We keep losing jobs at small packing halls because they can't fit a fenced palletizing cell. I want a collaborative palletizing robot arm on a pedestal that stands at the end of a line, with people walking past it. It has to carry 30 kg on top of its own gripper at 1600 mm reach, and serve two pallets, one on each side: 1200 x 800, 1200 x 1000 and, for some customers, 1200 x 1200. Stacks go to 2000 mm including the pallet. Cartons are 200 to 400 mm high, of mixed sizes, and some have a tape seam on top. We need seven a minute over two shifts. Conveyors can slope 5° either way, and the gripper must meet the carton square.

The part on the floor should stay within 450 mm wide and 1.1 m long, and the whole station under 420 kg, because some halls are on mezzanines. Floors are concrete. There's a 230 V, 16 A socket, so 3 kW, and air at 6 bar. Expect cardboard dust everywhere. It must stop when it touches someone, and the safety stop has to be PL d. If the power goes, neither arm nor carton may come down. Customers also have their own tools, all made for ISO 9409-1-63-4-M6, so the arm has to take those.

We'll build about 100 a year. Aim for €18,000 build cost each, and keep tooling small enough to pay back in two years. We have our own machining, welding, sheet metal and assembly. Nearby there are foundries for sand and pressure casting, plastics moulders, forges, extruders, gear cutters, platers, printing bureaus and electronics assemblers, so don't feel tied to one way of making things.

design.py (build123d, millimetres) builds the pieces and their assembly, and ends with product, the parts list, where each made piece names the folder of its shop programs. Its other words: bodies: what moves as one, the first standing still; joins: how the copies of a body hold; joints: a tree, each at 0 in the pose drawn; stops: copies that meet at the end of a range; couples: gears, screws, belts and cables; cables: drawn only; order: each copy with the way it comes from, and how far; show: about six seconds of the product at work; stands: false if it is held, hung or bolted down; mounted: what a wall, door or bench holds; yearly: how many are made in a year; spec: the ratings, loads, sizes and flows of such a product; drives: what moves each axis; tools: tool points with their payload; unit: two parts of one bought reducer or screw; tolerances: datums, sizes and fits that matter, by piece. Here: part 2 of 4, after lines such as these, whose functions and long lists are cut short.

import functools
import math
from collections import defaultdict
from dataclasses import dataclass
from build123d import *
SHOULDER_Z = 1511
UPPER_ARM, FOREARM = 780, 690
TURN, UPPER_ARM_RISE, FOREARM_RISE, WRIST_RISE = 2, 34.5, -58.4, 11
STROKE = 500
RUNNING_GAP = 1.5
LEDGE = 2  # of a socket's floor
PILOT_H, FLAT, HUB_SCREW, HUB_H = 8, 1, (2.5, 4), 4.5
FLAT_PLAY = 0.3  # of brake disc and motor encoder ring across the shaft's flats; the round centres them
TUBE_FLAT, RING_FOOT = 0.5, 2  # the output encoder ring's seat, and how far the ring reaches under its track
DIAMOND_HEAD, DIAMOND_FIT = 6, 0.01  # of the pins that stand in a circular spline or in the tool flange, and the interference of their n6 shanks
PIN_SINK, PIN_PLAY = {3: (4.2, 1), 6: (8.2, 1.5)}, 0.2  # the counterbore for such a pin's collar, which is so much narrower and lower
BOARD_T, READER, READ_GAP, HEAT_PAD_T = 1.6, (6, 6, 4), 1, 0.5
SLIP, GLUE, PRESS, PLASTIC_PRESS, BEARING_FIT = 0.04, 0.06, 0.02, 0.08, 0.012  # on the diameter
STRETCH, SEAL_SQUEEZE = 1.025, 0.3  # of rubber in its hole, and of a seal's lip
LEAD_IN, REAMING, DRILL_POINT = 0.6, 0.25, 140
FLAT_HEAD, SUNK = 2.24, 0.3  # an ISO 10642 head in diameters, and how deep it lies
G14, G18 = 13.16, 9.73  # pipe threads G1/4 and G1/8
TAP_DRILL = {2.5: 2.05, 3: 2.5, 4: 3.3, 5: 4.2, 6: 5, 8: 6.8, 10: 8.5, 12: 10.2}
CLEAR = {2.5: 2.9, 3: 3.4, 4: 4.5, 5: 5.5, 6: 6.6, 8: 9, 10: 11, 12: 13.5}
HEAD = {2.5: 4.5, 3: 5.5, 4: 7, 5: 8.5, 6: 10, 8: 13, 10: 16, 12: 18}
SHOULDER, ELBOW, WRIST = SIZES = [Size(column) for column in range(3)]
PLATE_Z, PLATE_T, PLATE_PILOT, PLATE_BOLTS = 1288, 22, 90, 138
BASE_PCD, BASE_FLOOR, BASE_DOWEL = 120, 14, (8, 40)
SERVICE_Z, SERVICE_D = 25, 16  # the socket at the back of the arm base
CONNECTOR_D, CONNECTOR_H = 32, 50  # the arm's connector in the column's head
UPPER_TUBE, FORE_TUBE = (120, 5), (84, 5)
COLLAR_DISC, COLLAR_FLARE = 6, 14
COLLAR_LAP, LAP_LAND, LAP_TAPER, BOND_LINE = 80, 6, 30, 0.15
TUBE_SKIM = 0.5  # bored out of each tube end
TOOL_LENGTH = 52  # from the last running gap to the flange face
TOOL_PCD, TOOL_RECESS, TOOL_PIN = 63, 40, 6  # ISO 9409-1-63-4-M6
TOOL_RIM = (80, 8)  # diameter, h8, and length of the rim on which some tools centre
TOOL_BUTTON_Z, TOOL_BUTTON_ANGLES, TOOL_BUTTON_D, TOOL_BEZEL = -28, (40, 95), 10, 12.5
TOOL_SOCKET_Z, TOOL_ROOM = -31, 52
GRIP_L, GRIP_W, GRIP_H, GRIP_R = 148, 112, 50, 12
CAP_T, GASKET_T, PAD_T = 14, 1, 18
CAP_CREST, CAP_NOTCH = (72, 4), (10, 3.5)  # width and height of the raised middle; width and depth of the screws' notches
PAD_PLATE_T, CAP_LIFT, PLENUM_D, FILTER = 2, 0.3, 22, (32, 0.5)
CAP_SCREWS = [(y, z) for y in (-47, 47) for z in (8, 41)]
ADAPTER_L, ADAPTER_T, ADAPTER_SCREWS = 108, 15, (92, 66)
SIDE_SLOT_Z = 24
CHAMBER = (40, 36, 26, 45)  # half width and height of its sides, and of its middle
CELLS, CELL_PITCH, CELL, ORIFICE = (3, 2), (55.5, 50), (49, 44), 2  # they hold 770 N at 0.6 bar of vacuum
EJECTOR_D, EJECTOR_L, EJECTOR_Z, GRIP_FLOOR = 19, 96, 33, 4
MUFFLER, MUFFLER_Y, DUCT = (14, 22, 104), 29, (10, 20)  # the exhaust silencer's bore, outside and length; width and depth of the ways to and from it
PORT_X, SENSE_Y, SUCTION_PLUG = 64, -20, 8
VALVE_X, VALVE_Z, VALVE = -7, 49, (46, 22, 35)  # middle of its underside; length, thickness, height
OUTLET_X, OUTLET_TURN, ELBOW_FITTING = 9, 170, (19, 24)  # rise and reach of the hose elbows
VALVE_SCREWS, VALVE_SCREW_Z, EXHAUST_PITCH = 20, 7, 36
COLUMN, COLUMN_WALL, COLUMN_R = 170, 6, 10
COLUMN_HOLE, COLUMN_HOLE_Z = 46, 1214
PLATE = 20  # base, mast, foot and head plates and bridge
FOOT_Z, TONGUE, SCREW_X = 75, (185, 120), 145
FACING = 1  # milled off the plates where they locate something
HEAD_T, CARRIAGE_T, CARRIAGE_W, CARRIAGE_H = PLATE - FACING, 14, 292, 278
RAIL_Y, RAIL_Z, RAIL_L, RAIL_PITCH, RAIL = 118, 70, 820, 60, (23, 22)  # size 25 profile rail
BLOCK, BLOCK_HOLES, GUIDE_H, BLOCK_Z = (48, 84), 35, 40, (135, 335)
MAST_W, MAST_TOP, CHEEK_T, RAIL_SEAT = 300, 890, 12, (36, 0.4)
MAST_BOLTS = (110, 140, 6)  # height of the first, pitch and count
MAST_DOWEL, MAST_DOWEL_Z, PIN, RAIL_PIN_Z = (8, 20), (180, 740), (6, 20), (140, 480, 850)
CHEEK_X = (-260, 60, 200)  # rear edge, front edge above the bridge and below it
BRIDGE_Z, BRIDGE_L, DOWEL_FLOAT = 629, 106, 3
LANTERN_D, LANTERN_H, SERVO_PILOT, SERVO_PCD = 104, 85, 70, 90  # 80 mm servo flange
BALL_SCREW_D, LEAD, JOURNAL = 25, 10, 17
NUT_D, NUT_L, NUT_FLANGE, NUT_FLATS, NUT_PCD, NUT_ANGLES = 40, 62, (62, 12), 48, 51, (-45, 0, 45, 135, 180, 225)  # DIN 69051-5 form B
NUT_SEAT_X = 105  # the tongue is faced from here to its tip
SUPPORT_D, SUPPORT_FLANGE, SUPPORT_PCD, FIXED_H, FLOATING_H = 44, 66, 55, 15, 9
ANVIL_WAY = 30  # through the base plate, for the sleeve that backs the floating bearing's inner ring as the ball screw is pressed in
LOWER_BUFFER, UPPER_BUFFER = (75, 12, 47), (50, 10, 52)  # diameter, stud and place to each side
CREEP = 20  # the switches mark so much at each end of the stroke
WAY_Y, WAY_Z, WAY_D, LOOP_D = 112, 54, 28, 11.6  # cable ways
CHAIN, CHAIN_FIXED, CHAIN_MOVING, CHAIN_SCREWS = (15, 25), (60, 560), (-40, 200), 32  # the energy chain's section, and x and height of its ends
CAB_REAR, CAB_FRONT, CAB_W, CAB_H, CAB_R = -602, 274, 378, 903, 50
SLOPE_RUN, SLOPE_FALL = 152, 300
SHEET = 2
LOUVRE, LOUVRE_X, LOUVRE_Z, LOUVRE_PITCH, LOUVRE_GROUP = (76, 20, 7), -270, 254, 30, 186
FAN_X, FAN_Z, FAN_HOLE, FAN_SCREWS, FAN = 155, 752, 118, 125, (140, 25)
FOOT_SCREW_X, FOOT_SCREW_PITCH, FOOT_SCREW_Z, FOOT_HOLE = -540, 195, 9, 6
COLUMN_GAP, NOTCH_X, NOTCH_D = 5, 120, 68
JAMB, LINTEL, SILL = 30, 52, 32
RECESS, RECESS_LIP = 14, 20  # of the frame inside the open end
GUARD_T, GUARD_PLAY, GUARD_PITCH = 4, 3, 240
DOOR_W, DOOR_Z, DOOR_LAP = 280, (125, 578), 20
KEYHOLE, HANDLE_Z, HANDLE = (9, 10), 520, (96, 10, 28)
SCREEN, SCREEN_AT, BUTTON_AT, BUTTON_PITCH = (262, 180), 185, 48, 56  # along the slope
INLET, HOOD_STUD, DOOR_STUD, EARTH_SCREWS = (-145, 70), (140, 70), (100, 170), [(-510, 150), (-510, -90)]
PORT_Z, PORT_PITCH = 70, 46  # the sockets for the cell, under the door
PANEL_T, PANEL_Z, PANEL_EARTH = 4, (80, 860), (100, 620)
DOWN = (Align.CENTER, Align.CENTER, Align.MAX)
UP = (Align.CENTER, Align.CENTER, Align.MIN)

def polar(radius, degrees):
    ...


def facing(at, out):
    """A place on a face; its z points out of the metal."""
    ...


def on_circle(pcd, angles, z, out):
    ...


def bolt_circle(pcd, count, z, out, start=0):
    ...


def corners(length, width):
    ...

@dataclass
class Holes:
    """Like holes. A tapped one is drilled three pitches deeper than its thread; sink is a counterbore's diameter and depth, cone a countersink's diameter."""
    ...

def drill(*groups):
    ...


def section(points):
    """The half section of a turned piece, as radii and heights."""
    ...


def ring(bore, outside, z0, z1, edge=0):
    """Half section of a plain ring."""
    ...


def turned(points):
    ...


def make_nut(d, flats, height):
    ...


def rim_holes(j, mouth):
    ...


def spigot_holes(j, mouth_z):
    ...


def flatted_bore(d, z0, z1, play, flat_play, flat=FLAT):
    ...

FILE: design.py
def brake_screw_holes(j):
    return Holes(bolt_circle(j.brake_pcd, 3, j.brake_h, 1, 90), CLEAR[j.brake_screw[0]], j.brake_h, through=True)


def brake_disc_size(j):
    """Radius, underside and top of the friction disc."""
    return j.brake_pcd / 2 - j.brake_screw[0], 0.6 * j.brake_h, 0.8 * j.brake_h


def make_brake(j):
    """Coil, springs, armature and counter plate round the disc's room."""
    (disc, z0, z1), bore = brake_disc_size(j), j.tail / 2 + 3
    with BuildPart() as brake:
        revolve(section([(bore, 0), (j.brake_d / 2, 0), (j.brake_d / 2, j.brake_h, 0.5), (bore, j.brake_h), (bore, z1 + 0.1), (disc + 0.5, z1 + 0.1), (disc + 0.5, z0 - 0.1), (bore, z0 - 0.1)]), Axis.Z)
        drill(brake_screw_holes(j))
    return brake.part


def make_brake_disc(j):
    """It slides on the shaft's flats."""
    (disc, z0, z1), hub = brake_disc_size(j), j.tail / 2 + 2.5
    with BuildPart() as lining:
        revolve(section([(0, 0), (hub, 0), (hub, z0), (disc, z0), (disc, z1), (hub, z1), (hub, j.brake_h), (0, j.brake_h)]), Axis.Z)
        flatted_bore(j.tail, 0, j.brake_h, SLIP, FLAT_PLAY)
    return lining.part


def hub_thread(seat, angle, z):
    """For a set screw whose tip bears at that radius."""
    d, length = HUB_SCREW
    return Holes([facing((*polar(seat + length, angle), z), (*polar(1, angle), 0))], d, length + 0.3, tapped=True, through=True)


def motor_ring_thread(j):
    return hub_thread(j.tail / 2 - FLAT, 270, -2.75)


def output_ring_thread(j):
    return hub_thread(j.tube_d / 2 - TUBE_FLAT, 180, 1.75)


def make_motor_ring(j):
    """Magnetic encoder ring on a hub, whose lip keeps the cable tube's bearing in, and whose set screw clocks it on a flat; z = 0 is the shaft's end."""
    track, hub, lip, foot = j.tracks[1], j.tail / 2 - FLAT + HUB_SCREW[1], j.inner[1] / 2 - 1, j.brake_z + j.brake_h + 0.5 - j.shaft_end
    with BuildPart() as encoder:
        revolve(section([(lip, foot), (hub, foot), (hub, -1), (track + 3, -1), (track + 3, HUB_H), (track - 3, HUB_H), (track - 3, 1.5), (lip, 1.5)]), Axis.Z)
        flatted_bore(j.tail, foot, 0, SLIP, FLAT_PLAY)
        drill(motor_ring_thread(j))
    return encoder.part


def make_output_ring(j):
    """Absolute magnetic encoder ring on a hub with a D bore; z = 0 is its track.
    It is slid to its height by a gauge on the board's posts; the set screw draws it onto the tube's flat, and retaining compound fills the seat."""
    track, flat, top = j.tracks[0], j.tube_d / 2 - TUBE_FLAT, j.board_z - READ_GAP - j.track_z
    with BuildPart() as encoder:
        revolve(section([(0, -RING_FOOT), (track + 3, -RING_FOOT), (track + 3, 0), (flat + HUB_SCREW[1], 0), (flat + HUB_SCREW[1], top), (0, top)]), Axis.Z)
        with BuildSketch():
            Circle(j.tube[0] / 2)
            with Locations((-flat - SLIP / 2, 0)):
                Rectangle(j.tube_d, j.tube_d, align=(Align.MAX, Align.CENTER), mode=Mode.SUBTRACT)
        extrude(amount=top, both=True, mode=Mode.SUBTRACT)
        drill(output_ring_thread(j))
    return encoder.part


def make_read_head():
    with BuildPart() as head:
        Box(*READER, align=DOWN)
    return head.part


def make_board_socket(depth, width, height):
    """A keyed socket with its plug in it."""
    with BuildPart() as socket:
        Box(depth, width, height, align=UP)
        chamfer(socket.edges().filter_by(Axis.Z).group_by(Axis.X)[0], depth / 4)
        with Locations((depth / 2, 0, height)):
            Box(2, width / 3, height / 2, align=DOWN)
    return socket.part


def make_gap_seal(j):
    """It lies round the output flange, and the housing's neck squeezes its greased lip."""
    bore, r = j.socket / 2 + 0.3, j.neck / 2 - 0.6
    return turned([(bore, -RUNNING_GAP), (r, -RUNNING_GAP), (r, SEAL_SQUEEZE), (r - 1.5, SEAL_SQUEEZE), (r - 3, -0.4), (bore, -0.4)])


def make_lead_grommet(j):
    """Slit; it closes round the leads once the motor is in its housing."""
    bore, r, wall = 1.5 * j.lead_d + 0.3, j.lead_slot / 2 * STRETCH, (j.case_d - j.stator_d) / 2
    return turned([(bore, 1 - wall), (r, 1 - wall), (r, 0), (r + 1.5, 0), (r + 1.5, 1.5, 0.5), (bore, 1.5)])


def make_edge_bush(j):
    """Keeps the twisting cables off the output flange's edge."""
    hole = j.way / 2
    bore, r = hole - 0.7, hole * STRETCH
    return turned([(bore, -1.5, 0.5), (hole + 2.5, -1.5), (hole + 2.5, 0), (r, 0), (r, 2), (bore, 2)])


def post_thread(d, length):
    return Holes([Pos(0, 0, length)], d, 8, tapped=True, through=True)


def make_post(d, length):
    with BuildPart() as post:
        with BuildSketch():
            RegularPolygon(HEAD[d] / 2, 6, major_radius=False)
        extrude(amount=length)
        Cylinder(d / 2, 2 * d, align=DOWN)
        drill(post_thread(d, length))
    return post.part


# ================================================================ arm base, tubes and tool flange
BASE_Z = PLATE_Z + PLATE_T
BASE_H = SHOULDER_Z - SHOULDER.stub_z - SHOULDER.band - BASE_Z
PLATE_SPIGOT = 4


def base_dowel_holes(thickness, turn=TURN):
    """Two dowels in the top plate reach down into the column's head and up into the arm base."""
    return Holes(bolt_circle(BASE_PCD, 2, thickness, 1, 90 + turn), BASE_DOWEL[0], thickness, reamed=True, through=True)


def top_plate_holes():
    return [Holes([Pos(x, y, PLATE_T) for x, y in corners(PLATE_BOLTS, PLATE_BOLTS)], CLEAR[12], PLATE_T, through=True),
            Holes(bolt_circle(BASE_PCD, 8, PLATE_T, 1, 22.5 + TURN), 10, PLATE_T, tapped=True, through=True), base_dowel_holes(PLATE_T)]


def make_top_plate():
    with BuildPart() as plate:
        with BuildSketch():
            RectangleRounded(COLUMN, COLUMN, 4)
            Circle(PLATE_PILOT / 2, mode=Mode.SUBTRACT)
        extrude(amount=PLATE_T)
        chamfer(plate.faces().sort_by(Axis.Z)[-1].edges(), LEAD_IN)
        drill(*top_plate_holes())
    return plate.part


def arm_base_section():
    j, pilot = SHOULDER, PLATE_PILOT / 2 - SLIP / 2
    r, socket, bore = j.neck / 2, j.socket / 2, PLATE_PILOT / 2 - 5
    return [(bore, -PLATE_SPIGOT, 0.5), (pilot, -PLATE_SPIGOT, LEAD_IN), (pilot, 0), (r, 0, 0.5), (r, BASE_H, 0.4), (socket, BASE_H, LEAD_IN), (socket, BASE_H - j.socket_depth),
            (socket - LEDGE, BASE_H - j.socket_depth), (socket - LEDGE, BASE_FLOOR), (bore, BASE_FLOOR, 1)]


SERVICE_SOCKET = facing((-SHOULDER.neck / 2, 0, SERVICE_Z), (-1, 0, 0))


def arm_base_holes():
    wall = (SHOULDER.neck - SHOULDER.socket) / 2 + LEDGE
    return [Holes(bolt_circle(BASE_PCD, 8, BASE_FLOOR, 1, 22.5), CLEAR[10], BASE_FLOOR, through=True), base_dowel_holes(BASE_FLOOR, 0), rim_holes(SHOULDER, Pos(0, 0, BASE_H)),
            Holes([SERVICE_SOCKET], SERVICE_D, wall + 0.5, tapped=True, through=True, fine=1.5)]


def make_arm_base():
    with BuildPart() as base:
        revolve(section(arm_base_section()), Axis.Z)
        drill(*arm_base_holes())
    return base.part


def lap_seats(tube):
    """Radii of the two steps in a tube's end. The collar is centred by a short land in each, and the bond line lies between the lands."""
    mouth = tube[0] / 2 - tube[1] + TUBE_SKIM
    return mouth, mouth - BOND_LINE


def collar_section(j, tube):
    """A spigot for the socket of size j, a disc that blends into the tube, and the lap, which thins toward its tip so that the bond doesn't peel; z = 0 is the socket's mouth.
    With 30 kg at full reach the bonds carry 0.8 MPa, and under 2 MPa at the joints' peak torques."""
    r, neck, cup, top = tube[0] / 2, j.neck / 2, j.cup / 2, collar_height(j, tube)
    spigot, end, tip, bore = j.socket / 2 - SLIP / 2, 0.5 - j.socket_depth, top + COLLAR_LAP, r - 2 * tube[1]
    land, lap = (seat - SLIP / 2 for seat in lap_seats(tube))
    flare = [(neck, COLLAR_DISC, 1.5), (r, COLLAR_DISC, -min(COLLAR_FLARE - 1, neck - r - 2))] if top > COLLAR_DISC else []
    inside = [(bore, 0), (cup, -2)] if cup > bore else [(bore, 0), (cup, 0, 0.5)]
    return [(cup, end, 0.5), (spigot, end, LEAD_IN), (spigot, 0), (neck, 0, 0.3), *flare, (r, top, 0.3), (land, top), (land, top + LAP_LAND), (lap, top + LAP_LAND + LEAD_IN),
            (lap, tip, LEAD_IN), (lap - 2, tip), (bore, tip - LAP_TAPER), *inside]


def collar_height(j, tube):
    return COLLAR_DISC + (COLLAR_FLARE if j.neck > tube[0] + 20 else 0)


def collar(j, tube):
    with BuildPart() as end:
        revolve(section(collar_section(j, tube)), Axis.Z)
        drill(spigot_holes(j, 0))
    return end.part


UPPER_TUBE_LENGTH = UPPER_ARM - sum(j.stub + collar_height(j, UPPER_TUBE) for j in (SHOULDER, ELBOW))
FORE_TUBE_LENGTH = FOREARM - ELBOW.stub_z - WRIST.stub - sum(collar_height(j, FORE_TUBE) for j in (ELBOW, WRIST))


def arm_tube_section(tube, length):
    r, bore, (mouth, land), step = tube[0] / 2, tube[0] / 2 - tube[1], lap_seats(tube), COLLAR_LAP - LAP_LAND
    seat = [(mouth, step - LEAD_IN), (land, step), (land, COLLAR_LAP + 1), (bore, COLLAR_LAP + 1)]
    return [(mouth, 0, 0.3), (r, 0, 0.3), (r, length, 0.3), (mouth, length, 0.3), *[(u, length - z) for u, z in seat], *seat[::-1]]


def make_upper_arm_tube():
    return turned(arm_tube_section(UPPER_TUBE, UPPER_TUBE_LENGTH))


def make_forearm_tube():
    return turned(arm_tube_section(FORE_TUBE, FORE_TUBE_LENGTH))


def tool_flange_section():
    j, face = WRIST, -TOOL_LENGTH
    r, socket, floor = j.neck / 2, j.socket / 2, -j.band - j.socket_depth
    rim, step = TOOL_RIM[0] / 2, face + TOOL_RIM[1]
    return [(0, face + 6), (TOOL_RECESS / 2, face + 6), (TOOL_RECESS / 2, face, LEAD_IN), (rim, face, LEAD_IN), (rim, step), (r, step, 1), (r, -j.band, 0.3), (socket, -j.band, LEAD_IN), (socket, floor),
            (TOOL_ROOM / 2, floor), (TOOL_ROOM / 2, face + 14), (0, face + 14)]


TOOL_SOCKET = facing((WRIST.neck / 2, 0, TOOL_SOCKET_Z), (1, 0, 0))


def tool_button_holes():
    places = [facing((*polar(WRIST.neck / 2, a), TOOL_BUTTON_Z), (*polar(1, a), 0)) for a in TOOL_BUTTON_ANGLES]
    return Holes(places, TOOL_BUTTON_D, (WRIST.neck - TOOL_ROOM) / 2 + 0.5, tapped=True, through=True, cone=TOOL_BEZEL, fine=1)


def tool_flange_holes():
    return [rim_holes(WRIST, Pos(0, 0, -WRIST.band)),
            Holes(bolt_circle(TOOL_PCD, 4, -TOOL_LENGTH, -1, 45), 6, 14, tapped=True),
            Holes([facing((TOOL_PCD / 2, 0, -TOOL_LENGTH), (0, 0, -1))], TOOL_PIN, 7, reamed=True),
            Holes([TOOL_SOCKET], 8, (WRIST.neck - TOOL_ROOM) / 2 + 0.5, tapped=True, through=True, sink=(12, 1.5), fine=1),
            tool_button_holes()]


def make_tool_flange():
    with BuildPart() as flange:
        revolve(section(tool_flange_section()), Axis.Z)
        drill(*tool_flange_holes())
    return flange.part


# ================================================================ gripper
def gripper_outline(inset=0):
    """The end view, in y and z."""
    with BuildSketch() as outline:
        with Locations((0, GRIP_H / 2)):
            Rectangle(GRIP_W - 2 * inset, GRIP_H - 2 * inset)
        fillet(outline.vertices().group_by(Axis.Y)[-1], GRIP_R - inset)
    return outline.sketch


def gripper_chamber():
    """The vacuum chamber, which lies beside the ejector's boss and runs on under the silencer's."""
    boss, (side, shelf, middle, roof), under = EJECTOR_D / 2 + 4, CHAMBER, SIDE_SLOT_Z - MUFFLER[1] / 2 - 2
    with BuildSketch() as chamber:
        Polygon((-boss, EJECTOR_Z), (-boss, roof), (-middle, roof), (-middle, shelf), (-side, shelf), (-side, GRIP_FLOOR), (side, GRIP_FLOOR), (side, under), (MUFFLER_Y - 6, under), (0, EJECTOR_Z), align=None)
        with Locations((0, EJECTOR_Z)):
            Circle(boss, mode=Mode.SUBTRACT)
        fillet([v for v in chamber.vertices() if abs(v.Y - EJECTOR_Z) > 1], 3)
    return chamber.sketch


def gripper_profile():
    with BuildSketch() as profile:
        add(gripper_outline())
        add(gripper_chamber(), mode=Mode.SUBTRACT)
        with Locations((0, EJECTOR_Z)):
            Circle(EJECTOR_D / 2 - 1, mode=Mode.SUBTRACT)
        with Locations((MUFFLER_Y, SIDE_SLOT_Z)):
            Circle(MUFFLER[1] / 2 - 1, mode=Mode.SUBTRACT)
        for side in (-1, 1):
            with Locations((side * (GRIP_W / 2 - 2), SIDE_SLOT_Z)):
                Rectangle(6, 8, mode=Mode.SUBTRACT)
            with Locations((side * (GRIP_W / 2 - 7), SIDE_SLOT_Z)):
                RectangleRounded(8, 14, 1.5, mode=Mode.SUBTRACT)
            with Locations(*[(side * GRIP_W / 2, z) for z in (7, 13, 35)]):
                Circle(0.8, mode=Mode.SUBTRACT)
    return profile.sketch


def cell_spots():
    return [p.position for p in GridLocations(*CELL_PITCH, *CELLS).locations]


def gripper_body_holes():
    roof = GRIP_H - EJECTOR_Z - 6
    return [Holes([facing((end * GRIP_L / 2, y, z), (end, 0, 0)) for end in (-1, 1) for y, z in CAP_SCREWS], 5, 13, tapped=True),
            Holes([facing((-GRIP_L / 2, 0, EJECTOR_Z), (-1, 0, 0))], EJECTOR_D, (GRIP_L + EJECTOR_L) / 2 - LEAD_IN, reamed=True),
            Holes([facing((GRIP_L / 2, MUFFLER_Y, SIDE_SLOT_Z), (1, 0, 0))], MUFFLER[1], (GRIP_L + MUFFLER[2]) / 2),
            Holes([Pos(x, y, GRIP_H) for x, y in corners(*ADAPTER_SCREWS)], 5, 8.5, tapped=True),
            Holes([Pos(-PORT_X, 0, GRIP_H)], 10, roof, tapped=True, through=True, fine=1),
            Holes([Pos(PORT_X, SENSE_Y, GRIP_H)], 5, 6, tapped=True, through=True),
            Holes([facing(p, (0, 0, -1)) for p in cell_spots()], ORIFICE, GRIP_FLOOR, through=True),
            # the suction port is drilled from above through the ejector's bore, and plugged
            Holes([Pos(0, 0, GRIP_H)], SUCTION_PLUG, roof, tapped=True, through=True),
            Holes([Pos(0, 0, EJECTOR_Z)], TAP_DRILL[SUCTION_PLUG], EJECTOR_D / 2 + 4.5, through=True, above=GRIP_H - EJECTOR_Z)]


def exhaust_duct(end):
    """In one end face it leads from the ejector over to the silencer, in the other from the silencer out into the side slot."""
    start, stop = Vector(MUFFLER_Y, SIDE_SLOT_Z), Vector(0, EJECTOR_Z) if end > 0 else Vector(GRIP_W / 2 - 10, SIDE_SLOT_Z)
    with BuildSketch(Plane.YZ.offset(end * GRIP_L / 2)) as duct:
        SlotCenterPoint((start + stop) / 2, stop, DUCT[0])
    return duct.sketch


def make_gripper_body():
    with BuildPart() as body:
        extrude(Plane.YZ.offset(-GRIP_L / 2) * gripper_profile(), GRIP_L, dir=(1, 0, 0))
        drill(*gripper_body_holes())
        for end in (-1, 1):
            extrude(exhaust_duct(end), -end * DUCT[1], mode=Mode.SUBTRACT)
    return body.part


def end_cap_holes():
    return [Holes([Pos(y, z, CAP_T) for y, z in CAP_SCREWS], CLEAR[5], CAP_T, through=True)]


def end_cap_notches():
    """The screws' heads lie in them; they are open to the sides."""
    with BuildSketch() as notches:
        for y, z in CAP_SCREWS:
            SlotCenterPoint((math.copysign(GRIP_W / 2, y), z), (y, z), CAP_NOTCH[0])
    return notches.sketch


def make_end_cap():
    """It stands clear of the pad plate."""
    width, height = CAP_CREST
    with BuildPart() as cap:
        with BuildSketch() as outline:
            add(gripper_outline())
            Rectangle(width, GRIP_H + height, align=(Align.CENTER, Align.MIN))
            Rectangle(GRIP_W, 2 * CAP_LIFT, mode=Mode.SUBTRACT)
            fillet([v for v in outline.vertices() if math.dist((abs(v.X), v.Y), (width / 2, GRIP_H)) < 0.1], height - 1)
        extrude(amount=CAP_T)
        chamfer(cap.faces().sort_by(Axis.Z)[-1].edges(), LEAD_IN)
        extrude(Plane.XY.offset(CAP_T) * end_cap_notches(), -CAP_NOTCH[1], mode=Mode.SUBTRACT)
        drill(*end_cap_holes())
    return cap.part


def make_cap_gasket():
    with BuildPart() as gasket:
        with BuildSketch():
            add(gripper_outline())
            with Locations(*CAP_SCREWS):
                Circle(CLEAR[5] / 2, mode=Mode.SUBTRACT)
        extrude(amount=GASKET_T)
    return gasket.part


def pad_outline():
    with BuildSketch() as outline:
        RectangleRounded(GRIP_L + 2 * (CAP_T + GASKET_T), GRIP_W, 2)
    return outline.sketch


def make_pad_plate():
    """The roof of all six cells and the seat of the whole pad, under body and caps; its holes lie within the body."""
    with BuildPart() as plate:
        with BuildSketch():
            add(pad_outline())
            with Locations(*cell_spots()):
                Circle(PLENUM_D / 2, mode=Mode.SUBTRACT)
        extrude(amount=PAD_PLATE_T)
    return plate.part


def make_foam_pad():
    with BuildPart() as pad:
        with BuildSketch():
            add(pad_outline())
            with Locations(*cell_spots()):
                RectangleRounded(*CELL, 5, mode=Mode.SUBTRACT)
        extrude(amount=PAD_T)
    return pad.part


ADAPTER_PILOT = 4


def adapter_holes():
    edge = [facing((VALVE_X + s * VALVE_SCREWS / 2, -GRIP_W / 2, VALVE_Z + VALVE_SCREW_Z - GRIP_H), (0, -1, 0)) for s in (-1, 1)]
    return [Holes([Pos(x, y, ADAPTER_T) for x, y in corners(*ADAPTER_SCREWS)], CLEAR[5], ADAPTER_T, through=True, sink=(9.5, 6)),
            Holes([Pos(TOOL_PCD / 2, 0, ADAPTER_T)], TOOL_PIN, 7, reamed=True, sink=PIN_SINK[TOOL_PIN]),
            Holes(bolt_circle(TOOL_PCD, 4, 0, -1, 45), CLEAR[6], ADAPTER_T, through=True, sink=(11, 7)),
            Holes(edge, 4, 10, tapped=True)]


def make_gripper_adapter():
    with BuildPart() as adapter:
        with BuildSketch():
            RectangleRounded(ADAPTER_L, GRIP_W, 4)
        extrude(amount=ADAPTER_T)
        with Locations((0, 0, ADAPTER_T)):
            Cylinder(TOOL_RECESS / 2 - SLIP / 2, ADAPTER_PILOT, align=UP)
        chamfer(adapter.faces().sort_by(Axis.Z)[-1].edges(), LEAD_IN)
        drill(*adapter_holes())
    return adapter.part


# ---------------------------------------------------------------- bought for the gripper
def valve_ports():
    """Inlet and exhausts below, the two outlets above."""
    height = VALVE[2]
    return [Holes([facing((0, 0, 0), (0, 0, -1)), Pos(OUTLET_X, 0, height), Pos(-OUTLET_X, 0, height)], G14, 8, tapped=True, through=True),
            Holes([facing((s * EXHAUST_PITCH / 2, 0, 0), (0, 0, -1)) for s in (-1, 1)], G18, 7, tapped=True, through=True)]


def valve_screw_holes():
    return Holes([facing((s * VALVE_SCREWS / 2, -VALVE[1] / 2, VALVE_SCREW_Z), (0, -1, 0)) for s in (-1, 1)], CLEAR[4], VALVE[1], through=True)


def make_valve():
    with BuildPart() as valve:
        Box(*VALVE, align=UP)
        fillet(valve.edges().filter_by(Axis.X), 1)
        drill(*valve_ports(), valve_screw_holes())
        with Locations((0, 0, VALVE[2] / 2)):  # spool bore and the way that is open at rest
            Cylinder(4, VALVE[0] - 6, rotation=(0, 90, 0), mode=Mode.SUBTRACT)
        with Locations((0, 0, 0), (OUTLET_X, 0, VALVE[2] / 2)):
            Cylinder(3, VALVE[2] / 2, align=UP, mode=Mode.SUBTRACT)
    return valve.part


def make_valve_end():
    with BuildPart() as end:
        Box(6, VALVE[1], VALVE[2] - 2, align=(Align.MAX, Align.CENTER, Align.CENTER))
        chamfer(end.faces().sort_by(Axis.X)[0].edges(), 1.5)
    return end.part


def make_valve_coil():
    """Pilot block, coil, its nut and the plug on top."""
    along = (Align.MIN, Align.CENTER, Align.CENTER)
    with BuildPart() as coil:
        Box(22, VALVE[1], VALVE[2], align=along)
        with Locations((22, 0, 0)):
            Box(31, VALVE[1], 32, align=along)
        with Locations((24, 0, 32)):
            Box(27, VALVE[1] - 1, 32, align=along)
        fillet(coil.edges().group_by(Axis.Z)[-1], 1.5)
        with Locations((57, 0, 0)):
            Cylinder(8, 8, rotation=(0, 90, 0))
        with Locations((12, 0, VALVE[2] / 2)):
            Cylinder(3.5, 3, align=UP)
    return coil.part


def make_elbow_fitting(thread, rise, reach):
    """Push-in elbow for 8 mm hose; it stands on z = 0 and opens toward +x."""
    with BuildPart() as fitting:
        with BuildSketch():
            RegularPolygon(thread / 2 + 0.5, 6, major_radius=False)
        extrude(amount=7)
        Cylinder(thread / 2, 6, align=DOWN)
        Cylinder(6.5, rise + 7, align=UP)
        fillet(fitting.faces().sort_by(Axis.Z)[-1].edges(), 4)
        with Locations(facing((reach, 0, rise), (1, 0, 0))):
            Cylinder(7.5, reach - 8, align=DOWN)
            Cylinder(5.5, reach, align=DOWN)
            Cylinder(4, reach - 9, align=DOWN, mode=Mode.SUBTRACT)
            Cylinder(2.8, reach, align=DOWN, mode=Mode.SUBTRACT)
        with Locations((0, 0, -6)):
            Cylinder(3, rise + 9, align=UP, mode=Mode.SUBTRACT)
    return fitting.part


def make_straight_fitting(thread, hose, height):
    with BuildPart() as fitting:
        with BuildSketch():
            RegularPolygon(hose / 2 + 3, 6, major_radius=False)
        extrude(amount=0.6 * height)
        Cylinder(hose / 2 + 2.5, height, align=UP)
        Cylinder(thread / 2, thread / 2 + 1, align=DOWN)
        Cylinder(0.3 * thread, 2 * height, mode=Mode.SUBTRACT)
        with Locations((0, 0, height)):
            Cylinder(hose / 2, 0.7 * height, align=DOWN, mode=Mode.SUBTRACT)
    return fitting.part


def make_silencer(thread, height):
    with BuildPart() as silencer:
        with BuildSketch():
            RegularPolygon(thread / 2 + 1, 6, major_radius=False)
        extrude(amount=4)
        Cone(thread / 2 + 0.8, thread / 2 - 1, height, align=UP)
        Cylinder(thread / 2, 5, align=DOWN)
        with Locations((0, 0, -5)):
            Cylinder(thread / 2 - 2, height + 3, align=UP, mode=Mode.SUBTRACT)
    return silencer.part


def make_exhaust_silencer():
    """A felt sleeve; air and dust blow straight through it, against 0.03 bar."""
    bore, outside, length = MUFFLER
    return turned(ring(bore, outside * STRETCH, -length / 2, length / 2, 0.5))


def make_filter_disc():
    return turned(ring(0, FILTER[0], -FILTER[1], 0))


def make_port_plug():
    with BuildPart() as plug:
        Cylinder(G14 / 2, 7, align=DOWN)
        with BuildSketch():
            RegularPolygon(3, 6, major_radius=False)
        extrude(amount=-4, mode=Mode.SUBTRACT)
    return plug.part


def make_ejector():
    """Multi-stage cartridge along z: nozzle, suction ports and diffuser between two lands with O-rings; the air presses it onto its shoulder."""
    r, half = (EJECTOR_D + PLASTIC_PRESS) / 2, EJECTOR_L / 2
    with BuildPart() as ejector:
        revolve(section([(4, -half), (r, -half, 0.8), (r, 14 - half), (r - 2, 14 - half), (r - 2, half - 14), (r, half - 14), (r, half, 0.8), (6, half), (3, 0), (3, -14), (1, -14), (1, -24)]), Axis.Z)
        Cylinder(3, EJECTOR_D, rotation=(0, 90, 0), mode=Mode.SUBTRACT)
    return ejector.part


def make_vacuum_switch():
    with BuildPart() as switch:
        Box(30, 12, 13, align=(Align.MAX, Align.CENTER, Align.CENTER))
        chamfer(switch.edges().filter_by(Axis.X), 1.2)
    return switch.part


def make_tool_socket():
    return turned([(0, -9), (4, -9), (4, 0), (5.5, 0), (5.5, 3, 0.5), (3.5, 3), (3.5, 1), (0, 1)])


def make_tool_button():
    """Its bezel draws up in a countersink, flush with the flange."""
    r, bezel = TOOL_BUTTON_D / 2, TOOL_BEZEL / 2
    return turned([(0, -16), (r, -16, 0.5), (r, r - bezel), (bezel - SUNK, -SUNK), (r - 1.2, -SUNK), (r - 1.2, -0.9), (r - 1.6, -0.9), (r - 1.6, 0.3, 0.4), (0, 0.3)])


def make_service_socket():
    """With its cap on."""
    r = SERVICE_D / 2
    return turned([(0, -14), (r, -14, 0.7), (r, 0), (r + 3, 0), (r + 3, 2, 0.5), (r + 1.5, 2), (r + 1.5, 6, 1), (0, 6)])


def make_base_connector():
    """Round bulkhead socket, with the arm's plug locked on it."""
    r = CONNECTOR_D / 2
    return turned([(0, -PLATE), (r, -PLATE, 0.7), (r, 0), (r + 4, 0), (r + 4, 4, 0.5), (r, 4), (r, 12), (r + 3, 12), (r + 3, 30, 1), (r, 30), (r, CONNECTOR_H, 4), (0, CONNECTOR_H)])


def make_dowel(d, length):
    return turned([(0, 0), (d / 2, 0, d / 10), (d / 2, length, d / 10), (0, length)])

def make_diamond_pin(d, length, head):
    """A dowel whose head bears only on two lands, along its y. Its x is set toward the joint's axis, so that it goes in though its hole lies 0.07 further out or in.
    Its collar seats in a counterbore, and the piece that it clocks covers it, so that it can walk neither way."""
    shank, collar, r, land = (d + DIAMOND_FIT) / 2, (PIN_SINK[d][0] - PIN_PLAY) / 2, (d - SLIP) / 2, d / 8
    seat, top = length - head - PIN_SINK[d][1], length - head - PIN_PLAY
    with BuildPart() as pin:
        revolve(section([(0, 0), (shank, 0, d / 10), (shank, seat), (collar, seat), (collar, top), (r, top), (r, length, d / 10), (0, length)]), Axis.Z)
        with BuildSketch(Plane.XY.offset(length)):
            Rectangle(2 * d, 2 * d)
            Polygon((0.8 * r, 0), (land, r), (-land, r), (-0.8 * r, 0), (-land, -r), (land, -r), align=None, mode=Mode.SUBTRACT)
        extrude(amount=top - length, mode=Mode.SUBTRACT)
    return pin.part


# ================================================================ column and lift
COLUMN_Z = FOOT_Z + PLATE
COLUMN_L = PLATE_Z - HEAD_T - COLUMN_Z
NUT_Z = COLUMN_Z - FACING
SWITCH_Z = (COLUMN_Z + CREEP, COLUMN_Z + CARRIAGE_H + STROKE - CREEP)
COLUMN_WAY = (CHAIN_MOVING[0], CHAIN_MOVING[1] + 60)
CHAIN_Y = (COLUMN + MAST_W) / 4
CARRIAGE_X = -COLUMN / 2 - CARRIAGE_T
RAIL_X = CARRIAGE_X - GUIDE_H
MAST_X = RAIL_X + RAIL_SEAT[1] - PLATE
MAST_H = MAST_TOP - PLATE
CHEEK_Y = (MAST_W + CHEEK_T) / 2
LANTERN_Z = BRIDGE_Z + PLATE
SERVO_Z = LANTERN_Z + LANTERN_H
BASE_ENDS = (CAB_REAR + SHEET + 2, CAB_FRONT - SHEET - 2)
BASE_W = CAB_W - 2 * SHEET  # the hood's end seams stop 100 above its foot, so that its sides spring over this
RAIL_HOLES = [20 + RAIL_PITCH * k for k in range(RAIL_L // RAIL_PITCH + 1)]
FOOT_SCREWS = [FOOT_SCREW_X + FOOT_SCREW_PITCH * k for k in range(5)]
PANEL_SCREW_Z = (PANEL_Z[0] + 20, sum(PANEL_Z) / 2, PANEL_Z[1] - 20)
MAST_BOLT_Z = [MAST_BOLTS[0] + MAST_BOLTS[1] * k for k in range(MAST_BOLTS[2])]
BRIDGE_SCREWS = corners(BRIDGE_L - 26, 2 * CHEEK_Y)
ANCHORS = [(x, y) for x in (CAB_REAR + 50, (CAB_REAR + CHEEK_X[0]) / 2, CAB_FRONT - 40) for y in (-130, 130)]  # M16 floor anchors


def column_holes():
    return [Holes([facing((COLUMN / 2, 0, COLUMN_HOLE_Z - COLUMN_Z), (1, 0, 0))], COLUMN_HOLE, COLUMN_WALL, through=True),
            Holes([facing((COLUMN_WAY[0], COLUMN / 2, COLUMN_WAY[1] - COLUMN_Z), (0, 1, 0))], WAY_D, COLUMN_WALL, through=True),
            Holes([facing((CHAIN_MOVING[0] + s * CHAIN_SCREWS / 2, COLUMN / 2, CHAIN_MOVING[1] - COLUMN_Z), (0, 1, 0)) for s in (-1, 1)], 5, COLUMN_WALL, tapped=True, through=True)]


def make_column():
    with BuildPart() as column:
        with BuildSketch():
            RectangleRounded(COLUMN, COLUMN, COLUMN_R)
            RectangleRounded(COLUMN - 2 * COLUMN_WALL, COLUMN - 2 * COLUMN_WALL, COLUMN_R - COLUMN_WALL, mode=Mode.SUBTRACT)
        extrude(amount=COLUMN_L)
        drill(*column_holes())
    return column.part


def column_head_holes():
    return [Holes([Pos(x, y, HEAD_T) for x, y in corners(PLATE_BOLTS, PLATE_BOLTS)], 12, HEAD_T, tapped=True, through=True),
            Holes([Pos(0, 0, HEAD_T)], CONNECTOR_D, HEAD_T, tapped=True, through=True, fine=1.5), base_dowel_holes(HEAD_T)]


def make_column_head():
    with BuildPart() as head:
        with BuildSketch():
            RectangleRounded(COLUMN, COLUMN, COLUMN_R)
        extrude(amount=HEAD_T)
        drill(*column_head_holes())
    return head.part


def column_foot_holes():
    """The nut has play in its hole, and is screwed tight where the ball screw puts it."""
    at, seat = Pos(SCREW_X, 0), PLATE - FACING
    return [Holes([at * Pos(0, 0, seat)], NUT_D + 0.5, seat, through=True), Holes([at * p for p in on_circle(NUT_PCD, NUT_ANGLES, seat, 1)], 6, seat, tapped=True, through=True)]


def make_column_foot():
    """Closes the column and reaches out to the ball nut."""
    half, (tip, width) = COLUMN / 2, TONGUE
    with BuildPart() as foot:
        with BuildSketch() as outline:
            Polygon((-half, -half), (half + 10, -half), (tip, -width / 2), (tip, width / 2), (half + 10, half), (-half, half), align=None)
            fillet(outline.vertices(), COLUMN_R)
            Circle(25, mode=Mode.SUBTRACT)
        extrude(amount=PLATE)
        with Locations((NUT_SEAT_X, 0, PLATE)):
            Box(tip, COLUMN, FACING, align=(Align.MIN, Align.CENTER, Align.MAX), mode=Mode.SUBTRACT)
        drill(*column_foot_holes())
    return foot.part


def carriage_holes():
    spots = [(side * RAIL_Y + u, z - COLUMN_Z + v) for side in (-1, 1) for z in BLOCK_Z for u, v in corners(BLOCK_HOLES, BLOCK_HOLES)]
    return [Holes([Pos(u, v, CARRIAGE_T) for u, v in spots], CLEAR[6], CARRIAGE_T, through=True)]


def make_carriage():
    with BuildPart() as carriage:
        with BuildSketch():
            with Locations((0, CARRIAGE_H / 2)):
                RectangleRounded(CARRIAGE_W, CARRIAGE_H, 10)
        extrude(amount=CARRIAGE_T)
        drill(*carriage_holes())
    return carriage.part


def buffer_threads(buffer):
    _, stud, y = buffer
    return Holes([Pos(0, side * y, PLATE) for side in (-1, 1)], stud, PLATE, tapped=True, through=True)


def base_plate_holes():
    return [Holes([facing((x, side * BASE_W / 2, FOOT_SCREW_Z), (0, side, 0)) for side in (-1, 1) for x in FOOT_SCREWS], 5, 12, tapped=True),
            Holes([Pos(SCREW_X, 0) * p for p in bolt_circle(SUPPORT_PCD, 4, PLATE, 1, 45)], 5, 11, tapped=True),
            buffer_threads(LOWER_BUFFER),
            Holes([Pos(x, y, PLATE) for x, y in EARTH_SCREWS], 6, 13, tapped=True),
            Holes([Pos(x, y, PLATE) for x, y in ANCHORS], 18, PLATE, through=True)]


def make_base_plate():
    with BuildPart() as base:
        with BuildSketch():
            with Locations((sum(BASE_ENDS) / 2, 0)):
                RectangleRounded(BASE_ENDS[1] - BASE_ENDS[0], BASE_W, 5)
            with Locations((SCREW_X, 0)):
                Circle(ANVIL_WAY / 2, mode=Mode.SUBTRACT)
        extrude(amount=PLATE)
        drill(*base_plate_holes())
    return base.part


def mast_holes():
    """The mast plate lies with its length along x and its rails' side up."""
    seat = PLATE - RAIL_SEAT[1]
    return [Holes([Pos(RAIL_Z - PLATE + x, side * RAIL_Y, seat) for side in (-1, 1) for x in RAIL_HOLES], 6, seat, tapped=True, through=True),
            Holes([Pos(z - PLATE, 0, PLATE) for z in SWITCH_Z], 12, PLATE, tapped=True, through=True, fine=1),
            Holes([Pos(WAY_Z - PLATE, side * WAY_Y, PLATE) for side in (-1, 1)], WAY_D, PLATE, through=True),
            Holes([facing((z - PLATE, side * MAST_W / 2, PLATE / 2), (0, side, 0)) for side in (-1, 1) for z in MAST_BOLT_Z], 10, 16, tapped=True),
            Holes([facing((z - PLATE, side * MAST_W / 2, PLATE / 2), (0, side, 0)) for side in (-1, 1) for z in MAST_DOWEL_Z], MAST_DOWEL[0], MAST_DOWEL[1] - CHEEK_T + 1, reamed=True),
            # one rail is pushed against three pins, and the other is set from it
            Holes([Pos(z - PLATE, RAIL_Y + (RAIL[0] + PIN[0]) / 2, seat) for z in RAIL_PIN_Z], PIN[0], seat, reamed=True, through=True)]


def make_mast():
    """A bright flat bar, bolted and dowelled between the cheeks, so that no seam draws its ground rail seats."""
    with BuildPart() as mast:
        with BuildSketch():
            Rectangle(MAST_H, MAST_W, align=(Align.MIN, Align.CENTER))
        extrude(amount=PLATE)
        with Locations(*[(MAST_H / 2, side * RAIL_Y, PLATE) for side in (-1, 1)]):
            Box(MAST_H, *RAIL_SEAT, align=DOWN, mode=Mode.SUBTRACT)
        drill(*mast_holes())
    return mast.part


def cheek_holes():
    return [Holes([facing((CHEEK_X[0], z, CHEEK_T / 2), (-1, 0, 0)) for z in PANEL_SCREW_Z], 6, 12, tapped=True),
            Holes([facing((SCREW_X + x, BRIDGE_Z, CHEEK_T / 2), (0, 1, 0)) for x, _ in BRIDGE_SCREWS[:2]], 6, 13, tapped=True),
            Holes([facing((SCREW_X, BRIDGE_Z, CHEEK_T / 2), (0, 1, 0))], PIN[0], PIN[1] / 2, reamed=True),
            Holes([Pos(MAST_X + PLATE / 2, z, CHEEK_T) for z in MAST_DOWEL_Z], MAST_DOWEL[0], CHEEK_T, reamed=True, through=True),
            Holes([Pos(CHAIN_FIXED[0] + s * CHAIN_SCREWS / 2, CHAIN_FIXED[1], CHEEK_T) for s in (-1, 1)], 5, CHEEK_T, tapped=True, through=True)]


def cheek_outline(stock=0):
    """In x and height; the bridge stands on a raised seat, which is cut with so much stock."""
    (rear, upper, front), seat, ledge = CHEEK_X, SCREW_X - BRIDGE_L / 2, BRIDGE_Z - 3
    with BuildSketch() as outline:
        Polygon((rear, PLATE), (front, PLATE), (front, BRIDGE_Z + stock), (seat, BRIDGE_Z + stock), (seat, ledge), (upper, ledge), (RAIL_X + 40, MAST_TOP - 20), (rear, MAST_TOP - 20), align=None)
        fillet(outline.vertices().group_by(Axis.Y)[-1], 6)
        with Locations((30, BRIDGE_Z / 2 + 10)):  # hand hole
            RectangleRounded(180, 380, 50, mode=Mode.SUBTRACT)
        with Locations(*[(MAST_X + PLATE / 2, z) for z in MAST_BOLT_Z]):
            Circle(CLEAR[10] / 2, mode=Mode.SUBTRACT)
    return outline.sketch


def make_cheek():
    """Side of the mast."""
    with BuildPart() as cheek:
        extrude(cheek_outline(), CHEEK_T)
        drill(*cheek_holes())
    return cheek.part


def bridge_holes():
    return [Holes([Pos(x, y, PLATE) for x, y in BRIDGE_SCREWS], CLEAR[6], PLATE, through=True),
            Holes(bolt_circle(SERVO_PCD, 4, PLATE, 1, 45), CLEAR[6], PLATE, through=True),
            Holes(bolt_circle(SUPPORT_PCD, 4, PLATE, 1, 45), 5, PLATE, tapped=True, through=True),
            Holes([Pos(0, -CHEEK_Y, PLATE)], PIN[0], PLATE, reamed=True, through=True),
            buffer_threads(UPPER_BUFFER)]


def bridge_outline():
    with BuildSketch() as outline:
        RectangleRounded(BRIDGE_L, MAST_W + 2 * CHEEK_T, 3)
    return outline.sketch


def bridge_slot():
    """Outline and depth. One dowel places the bridge, on the side of the pinned rail; the other only squares it, in this slot, however far apart the cheeks stand."""
    with BuildSketch() as slot:
        SlotCenterPoint((0, CHEEK_Y + CHEEK_T / 2), (0, CHEEK_Y - DOWEL_FLOAT), PIN[0] + PRESS)
    return slot.sketch, PIN[1] / 2 + 1


def make_bridge():
    """Carries the ball screw's fixed bearing and the servo."""
    with BuildPart() as bridge:
        with BuildSketch():
            add(bridge_outline())
            Circle(SUPPORT_D / 2 + SLIP / 2, mode=Mode.SUBTRACT)
        extrude(amount=PLATE)
        chamfer(bridge.faces().sort_by(Axis.Z)[-1].edges(), LEAD_IN)
        extrude(*bridge_slot(), mode=Mode.SUBTRACT)
        drill(*bridge_holes())
    return bridge.part


def lantern_section():
    bore, pilot, r = (SUPPORT_FLANGE + SLIP) / 2, (SERVO_PILOT + SLIP) / 2, LANTERN_D / 2
    return [(bore, 0, LEAD_IN), (r, 0, LEAD_IN), (r, LANTERN_H, LEAD_IN), (pilot, LANTERN_H, LEAD_IN), (pilot, LANTERN_H - 6), (bore, LANTERN_H - 6)]


def lantern_holes():
    windows = [facing((LANTERN_D / 2, 0, z), (1, 0, 0)) for z in (COUPLING_Z - LANTERN_Z + 8, COUPLING_Z + COUPLING_L - LANTERN_Z - 8)]
    return [Holes(bolt_circle(SERVO_PCD, 4, 0, -1, 45) + bolt_circle(SERVO_PCD, 4, LANTERN_H, 1, 45), 6, 14, tapped=True), Holes(windows, 16, 22, through=True)]


def make_lantern():
    """Centres the servo on the fixed bearing's flange; the coupling's screws are reached through its windows."""
    with BuildPart() as lantern:
        revolve(section(lantern_section()), Axis.Z)
        drill(*lantern_holes())
    return lantern.part


# ---------------------------------------------------------------- bought for the lift
def rail_section(play=0):
    (w, h), p = RAIL, play
    half = [(w / 2 + p, -p), (w / 2 + p, 7), (w / 2 - 3 + p, 10), (w / 2 - 3 + p, 13), (w / 2 + p, 16), (w / 2 + p, h + p)]
    with BuildSketch(Plane.YZ) as outline:
        Polygon(*half, *[(-y, z) for y, z in half[::-1]], align=None)
    return outline.sketch


def rail_screw_holes():
    return Holes([Pos(x, 0, RAIL[1]) for x in RAIL_HOLES], 7, RAIL[1], through=True, sink=(11, 9))


def make_rail():
    with BuildPart() as rail:
        extrude(rail_section(), RAIL_L, dir=(1, 0, 0))
        drill(rail_screw_holes())
    return rail.part


def block_threads():
    return Holes([Pos(u, v, GUIDE_H) for u, v in corners(BLOCK_HOLES, BLOCK_HOLES)], 6, 8, tapped=True, through=True)


def make_block():
    with BuildPart() as block:
        with Locations((0, 0, GUIDE_H)):
            Box(58, BLOCK[0], GUIDE_H - 5.5, align=DOWN)
        with Locations((0, 0, GUIDE_H - 1)):
            Box(BLOCK[1], BLOCK[0] - 2, GUIDE_H - 7, align=DOWN)
        extrude(rail_section(0.05), BLOCK[1], both=True, mode=Mode.SUBTRACT)
        drill(block_threads())
    return block.part


LOWER_SUPPORT_TOP = PLATE + FLOATING_H
LOCK_NUT_Z = LANTERN_Z + FIXED_H
LOCK_NUT_H, COUPLING_L, SERVO_SHAFT = 13, 35, (19, 33)
COUPLING_Z = LOCK_NUT_Z + LOCK_NUT_H + 4
SCREW_END = (15, COUPLING_Z + 16)


def make_ball_screw():
    r, journal, end = BALL_SCREW_D / 2, JOURNAL / 2, SCREW_END[0] / 2
    return turned([(0, PLATE + 2), (journal, PLATE + 2, 0.5), (journal, LOWER_SUPPORT_TOP), (r, LOWER_SUPPORT_TOP), (r, BRIDGE_Z), (journal, BRIDGE_Z), (journal, LOCK_NUT_Z + LOCK_NUT_H + 1, 0.5),
                   (end, LOCK_NUT_Z + LOCK_NUT_H + 1), (end, SCREW_END[1], 0.5), (0, SCREW_END[1])])


def nut_screw_holes():
    return Holes(on_circle(NUT_PCD, NUT_ANGLES, NUT_FLANGE[1], 1), CLEAR[6], NUT_FLANGE[1], through=True)


def make_ball_nut():
    """It stays 15 mm off the lower bearing and its screws 17 mm off the bridge; the buffers take the drive's peak in 7."""
    bore, (flange, h) = BALL_SCREW_D / 2 + 0.05, NUT_FLANGE
    with BuildPart() as nut:
        revolve(section([(bore, h - NUT_L), (NUT_D / 2, h - NUT_L, 1), (NUT_D / 2, 0), (flange / 2, 0), (flange / 2, h, 0.5), (bore, h)]), Axis.Z)
        Box(2 * flange, NUT_FLATS, 2 * NUT_L, mode=Mode.INTERSECT)
        drill(nut_screw_holes())
    return nut.part


SUPPORT_RACE = 27


def support_screw_holes(height):
    return Holes(bolt_circle(SUPPORT_PCD, 4, height, 1, 45), CLEAR[5], height, through=True, sink=(9.5, 5.5))


def make_support(height, pilot):
    """Flanged bearing unit of the ball screw; the fixed one has a pilot."""
    bore, flange = SUPPORT_RACE / 2 + 0.05, SUPPORT_FLANGE / 2
    foot = [(bore, -pilot), (SUPPORT_D / 2, -pilot, LEAD_IN), (SUPPORT_D / 2, 0)] if pilot else [(bore, 0)]
    with BuildPart() as unit:
        revolve(section([*foot, (flange, 0), (flange, height, 0.5), (bore + 3, height), (bore + 3, height - 1), (bore, height - 1)]), Axis.Z)
        drill(support_screw_holes(height))
    return unit.part


def make_grommet(cables):
    """Slit, so that it closes round cables with plugs."""
    bore, r = cables / 2, WAY_D / 2 * STRETCH
    return turned([(bore, -COLUMN_WALL), (r, -COLUMN_WALL), (r, 0), (r + 3, 0), (r + 3, 2, 1), (bore, 2)])


def bracket_holes():
    return Holes([Pos(s * CHAIN_SCREWS / 2, 0, 3) for s in (-1, 1)], CLEAR[5], 3, through=True)


def make_chain_bracket():
    """Holds an end of the energy chain midway between column and cheek, and grips its cables; they run along y."""
    (thick, wide), middle = CHAIN, CHAIN_Y - COLUMN / 2
    with BuildPart() as bracket:
        with BuildSketch():
            RectangleRounded(CHAIN_SCREWS + 12, 24, 3)
        extrude(amount=bracket_holes().depth)
        Box(thick + 4, 24, middle + wide / 2 + 2, align=UP)
        with Locations((0, 0, middle)):
            Box(thick + 0.4, 24, wide + 0.4, mode=Mode.SUBTRACT)
        drill(bracket_holes())
    return bracket.part


def make_support_race(z0, z1):
    return turned(ring(JOURNAL - BEARING_FIT, SUPPORT_RACE, z0, z1))


def make_coupling():
    low, high, seat, hub = SCREW_END[0] / 2, SERVO_SHAFT[0] / 2, SCREW_END[1] - COUPLING_Z, 15
    return turned([(low, 0), (20, 0, 0.5), (20, hub), (18, hub), (18, COUPLING_L - hub), (20, COUPLING_L - hub), (20, COUPLING_L, 0.5), (high, COUPLING_L), (high, seat + 2), (low - 2, seat + 2),
                   (low - 2, seat), (low, seat)])


SERVO_L = 165


def servo_screw_holes():
    return Holes(bolt_circle(SERVO_PCD, 4, 9, 1, 45), CLEAR[6], 9, through=True)


def make_lift_servo():
    with BuildPart() as servo:
        with BuildSketch():
            RectangleRounded(80, 80, 6)
        extrude(amount=SERVO_L - 24)
        with Locations(*[p * Pos(0, 0, SERVO_L / 2) for p in servo_screw_holes().places]), Locations(Rot(0, 0, 0)):
            Box(18, 18, SERVO_L, mode=Mode.SUBTRACT)
        Cylinder(33, SERVO_L, align=UP)
        Cylinder(SERVO_PILOT / 2, 3, align=DOWN)
        with Locations((40, -12, 120), (40, 12, 120)):  # power and encoder plugs
            Box(24, 18, 24)
        with Locations((0, 0, -3)):
            Cylinder(SERVO_SHAFT[0] / 2 + 0.05, 123, align=UP, mode=Mode.SUBTRACT)
        with Locations((0, 0, 20)):
            Cylinder(20.05, 80.1, align=UP, mode=Mode.SUBTRACT)
        drill(servo_screw_holes())
    return servo.part


def make_lift_servo_rotor():
    r = SERVO_SHAFT[0] / 2
    return turned([(0, -SERVO_SHAFT[1]), (r, -SERVO_SHAFT[1], 0.5), (r, 20.05), (20, 20.05), (20, 100.05), (r, 100.05), (r, 118), (0, 118)])


def make_buffer(buffer, height):
    d, stud, _ = buffer
    return turned([(0, -12), (stud / 2, -12), (stud / 2, 0), (d / 2, 0), (d / 2, height, 2), (0, height)])


def make_limit_switch():
    """Inductive; it is screwed in until 2 mm off the carriage, and locked by its nut. z = 0 is the back of the mast."""
    tip = MAST_X - CARRIAGE_X + 2
    with BuildPart() as switch:
        revolve(section([(0, tip), (6, tip), (6, 10), (4.5, 10), (4.5, 16, 1), (0, 16)]), Axis.Z)
        add(make_nut(11, 17, 4))
    return switch.part


# ================================================================ cabinet
SLOPE_ANGLE = math.degrees(math.atan2(SLOPE_RUN, SLOPE_FALL))
KNEE_Z = CAB_H - SLOPE_FALL
WELD_GAP = 0.2
END_W = CAB_W - 2 * (SHEET + WELD_GAP)
LOUVRE_ROWS = [LOUVRE_Z + LOUVRE_GROUP * group + LOUVRE_PITCH * k for group in range(3) for k in range(5)]
CONSOLE = Plane((CAB_REAR, 0, KNEE_Z), x_dir=(0, -1, 0), z_dir=(-SLOPE_FALL, 0, SLOPE_RUN))  # y runs up the slope
REAR_FACE = Plane((CAB_REAR, 0, 0), x_dir=(0, -1, 0), z_dir=(-1, 0, 0))
CONSOLE_L = (SLOPE_FALL - SHEET - WELD_GAP) / math.cos(math.radians(SLOPE_ANGLE))
CONSOLE_CORNER = CAB_R + 3
CONTROLS = ("Main switch", "Stop button", "Reset button", "Pause button", "Start button", "Release button")
BUTTONS = [(BUTTON_PITCH * (k - (len(CONTROLS) - 1) / 2), BUTTON_AT) for k in range(len(CONTROLS))]
PORTS = ("Network socket", "Signal socket", "Signal socket", "Signal socket", "Safety socket")  # the three in the middle: conveyor, left and right pallet
PORT_SPOTS = [(PORT_PITCH * (k - (len(PORTS) - 1) / 2), PORT_Z) for k in range(len(PORTS))]
OPENING, OPENING_Z = (CAB_W - 2 * JAMB, CAB_H - LINTEL - SILL), (SILL + CAB_H - LINTEL) / 2
GUARD_SCREWS = [(side * (OPENING[0] - RECESS_LIP) / 2, GUARD_PITCH * (k - 1.5)) for side in (-1, 1) for k in range(4)]
HANDLE_SCREWS = [(side * HANDLE[0] / 2, HANDLE_Z) for side in (-1, 1)]
SCREEN_SCREWS = [(u, SCREEN_AT + v) for u, v in corners(SCREEN[0] + 18, SCREEN[1] - 30)]
DOOR_SCREWS = [(side * (DOOR_W + DOOR_LAP) / 2, z) for side in (-1, 1) for z in (DOOR_Z[0], sum(DOOR_Z) / 2, DOOR_Z[1])]
PANEL_HOLE, CLINCH_HOLE, STUD_HOLE = 22.5, 5.4, 6


def arch(inset):
    """The cabinet's end view, in y and height."""
    with BuildSketch() as outline:
        Rectangle(CAB_W - 2 * inset, CAB_H - inset, align=(Align.CENTER, Align.MIN))
        fillet(outline.vertices().group_by(Axis.Y)[-1], CAB_R - inset)
    return outline.sketch


def louvre_hood():
    """A hood that opens toward -y, standing on z = 0."""
    length, width, high = LOUVRE
    with BuildPart() as hood:
        with BuildSketch(Plane.YZ):
            Polygon((-width / 2, -SHEET), (width / 2, -SHEET), (width / 2, 0), (-width / 2, high), align=None)
        extrude(amount=length / 2, both=True)
        with BuildSketch(Plane.XZ):
            Polygon((-length / 2, -SHEET), (length / 2, -SHEET), (length / 2, 0), (length / 2 - high, high), (high - length / 2, high), (-length / 2, 0), align=None)
        extrude(amount=width, both=True, mode=Mode.INTERSECT)
    return hood.part


def make_cabinet_shell():
    """The inner face is cut off at the slope and then thickened, so that its edges are square to the sheet."""
    with BuildPart() as room:
        extrude(Plane.YZ.offset(CAB_REAR) * arch(SHEET), CAB_FRONT - CAB_REAR, dir=(1, 0, 0))
        split(bisect_by=CONSOLE, keep=Keep.BOTTOM)
    lining = Shell(room.faces().filter_by(lambda face: abs(face.normal_at().X) < 0.1 and face.center().Z > 1))
    with BuildPart() as shell:
        add(Solid.thicken(lining, SHEET))
        with BuildSketch(Plane.XY.offset(CAB_H)):
            Rectangle(COLUMN + 2 * COLUMN_GAP, COLUMN + 2 * COLUMN_GAP)
            with Locations((NOTCH_X, 0)):
                Circle(NOTCH_D / 2)
                Rectangle(NOTCH_D, NOTCH_D, align=(Align.MAX, Align.CENTER))
        extrude(amount=-SHEET, mode=Mode.SUBTRACT)
        with BuildSketch(Plane.XZ):
            with Locations((FAN_X, FAN_Z)):
                Rectangle(FAN_HOLE, FAN_HOLE)
                with GridLocations(FAN_SCREWS, FAN_SCREWS, 2, 2):
                    Circle(CLEAR[4] / 2)
        extrude(amount=CAB_W, mode=Mode.SUBTRACT)
        with BuildSketch(Plane.XZ):
            with Locations(*[(x, FOOT_SCREW_Z) for x in FOOT_SCREWS]):
                Circle(FOOT_HOLE / 2)
        extrude(amount=CAB_W, both=True, mode=Mode.SUBTRACT)
        rows = [Location(Plane((LOUVRE_X, side * CAB_W / 2, z), x_dir=(-side, 0, 0), z_dir=(0, side, 0))) for side in (-1, 1) for z in LOUVRE_ROWS]
        with Locations(*rows):
            add(louvre_hood())
        with Locations(*[row * Pos(0, 0, -SHEET) for row in rows]):
            add(louvre_hood(), mode=Mode.SUBTRACT)
    return shell.part


def make_end_frame():
    with BuildPart() as frame:
        with BuildSketch():
            add(arch(SHEET + WELD_GAP))
            with Locations((0, OPENING_Z)):
                RectangleRounded(*OPENING, 4, mode=Mode.SUBTRACT)
        extrude(amount=SHEET)
    return frame.part


def flange_length(span):
    """Of the guard frame's flange along a side of the opening; the corners are notched."""
    return span - 2 * SHEET - 2


def guard_frame_cuts():
    with BuildSketch() as cuts:
        RectangleRounded(OPENING[0] - 2 * RECESS_LIP, OPENING[1] - 2 * RECESS_LIP, 4)
        with Locations(*GUARD_SCREWS):
            Circle(CLINCH_HOLE / 2)
    return cuts.sketch


def make_guard_frame():
    """A shallow tray with a window, whose four flanges are welded behind the end frame."""
    with BuildPart() as tray:
        for plane, span, along in ((Plane.XZ, *OPENING), (Plane.YZ, *OPENING[::-1])):
            with BuildSketch(plane) as channel:
                RectangleRounded(span + 2 * SHEET, 2 * RECESS, 2 * SHEET, align=(Align.CENTER, Align.MIN))
                with Locations((0, SHEET)):
                    RectangleRounded(span, 2 * RECESS, SHEET, align=(Align.CENTER, Align.MIN), mode=Mode.SUBTRACT)
                Rectangle(2 * span, 2 * RECESS, mode=Mode.INTERSECT)
            extrude(channel.sketch, flange_length(along) / 2, both=True)
        extrude(guard_frame_cuts(), SHEET, mode=Mode.SUBTRACT)
    return tray.part


def guard_holes():
    return Holes([Pos(u, v, GUARD_T) for u, v in GUARD_SCREWS], 5, GUARD_T, through=True)


def make_lift_guard():
    """A clear pane in the open end, which keeps hands off the ball screw and from under the column; it comes off from outside for greasing."""
    with BuildPart() as guard:
        with BuildSketch():
            RectangleRounded(OPENING[0] - 2 * GUARD_PLAY, OPENING[1] - 2 * GUARD_PLAY, 6)
        extrude(amount=GUARD_T)
        drill(guard_holes())
    return guard.part


def console_face():
    """The slope, from the knee up."""
    with BuildSketch() as face:
        Rectangle(END_W, CONSOLE_L, align=(Align.CENTER, Align.MIN))
        fillet(face.vertices().group_by(Axis.Y)[-1], CONSOLE_CORNER)
        with Locations((0, SCREEN_AT)):
            RectangleRounded(*SCREEN, 2, mode=Mode.SUBTRACT)
        with Locations(*BUTTONS):
            Circle(PANEL_HOLE / 2, mode=Mode.SUBTRACT)
        with Locations(*SCREEN_SCREWS):
            Circle(CLINCH_HOLE / 2, mode=Mode.SUBTRACT)
    return face.sketch


def rear_face():
    """From the floor up to the knee."""
    with BuildSketch() as face:
        Rectangle(END_W, KNEE_Z, align=(Align.CENTER, Align.MIN))
        with Locations((0, sum(DOOR_Z) / 2)):
            RectangleRounded(DOOR_W, DOOR_Z[1] - DOOR_Z[0], 8, mode=Mode.SUBTRACT)
        with Locations(INLET, *PORT_SPOTS):
            Circle(PANEL_HOLE / 2, mode=Mode.SUBTRACT)
        with Locations(HOOD_STUD):
            Circle(STUD_HOLE / 2, mode=Mode.SUBTRACT)
        with Locations(*DOOR_SCREWS):
            Circle(CLINCH_HOLE / 2, mode=Mode.SUBTRACT)
    return face.sketch


def make_rear_panel():
    with BuildPart() as panel:
        extrude(REAR_FACE * rear_face(), -SHEET)
        extrude(CONSOLE * console_face(), -SHEET)
        knee = panel.edges().filter_by(Axis.Y).filter_by(lambda e: abs(e.center().Z - KNEE_Z) < SHEET).sort_by(Axis.X)
        fillet(knee[-1], SHEET)
        fillet(panel.edges().filter_by(Axis.Y).sort_by_distance((CAB_REAR, 0, KNEE_Z))[0], 2 * SHEET)
    return panel.part


def make_door():
    """It hangs by keyholes on its two top screws, and is lifted off by its handle."""
    eye, drop = KEYHOLE
    with BuildPart() as door:
        with BuildSketch():
            with Locations((0, sum(DOOR_Z) / 2)):
                RectangleRounded(DOOR_W + 2 * DOOR_LAP, DOOR_Z[1] - DOOR_Z[0] + 2 * DOOR_LAP, 8)
            with Locations(*DOOR_SCREWS, *HANDLE_SCREWS):
                Circle(2.5, mode=Mode.SUBTRACT)
            with Locations(*[(u, v - drop) for u, v in DOOR_SCREWS if v == DOOR_Z[1]]):
                Circle(eye / 2, mode=Mode.SUBTRACT)
                Rectangle(5, drop, align=(Align.CENTER, Align.MIN), mode=Mode.SUBTRACT)
            with Locations(DOOR_STUD):
                Circle(STUD_HOLE / 2, mode=Mode.SUBTRACT)
        extrude(amount=SHEET)
    return door.part


# ---------------------------------------------------------------- electrics
# Seen from the door: the places across and height, width, height and depth of each unit, and what it is.
ROW_Z = 515
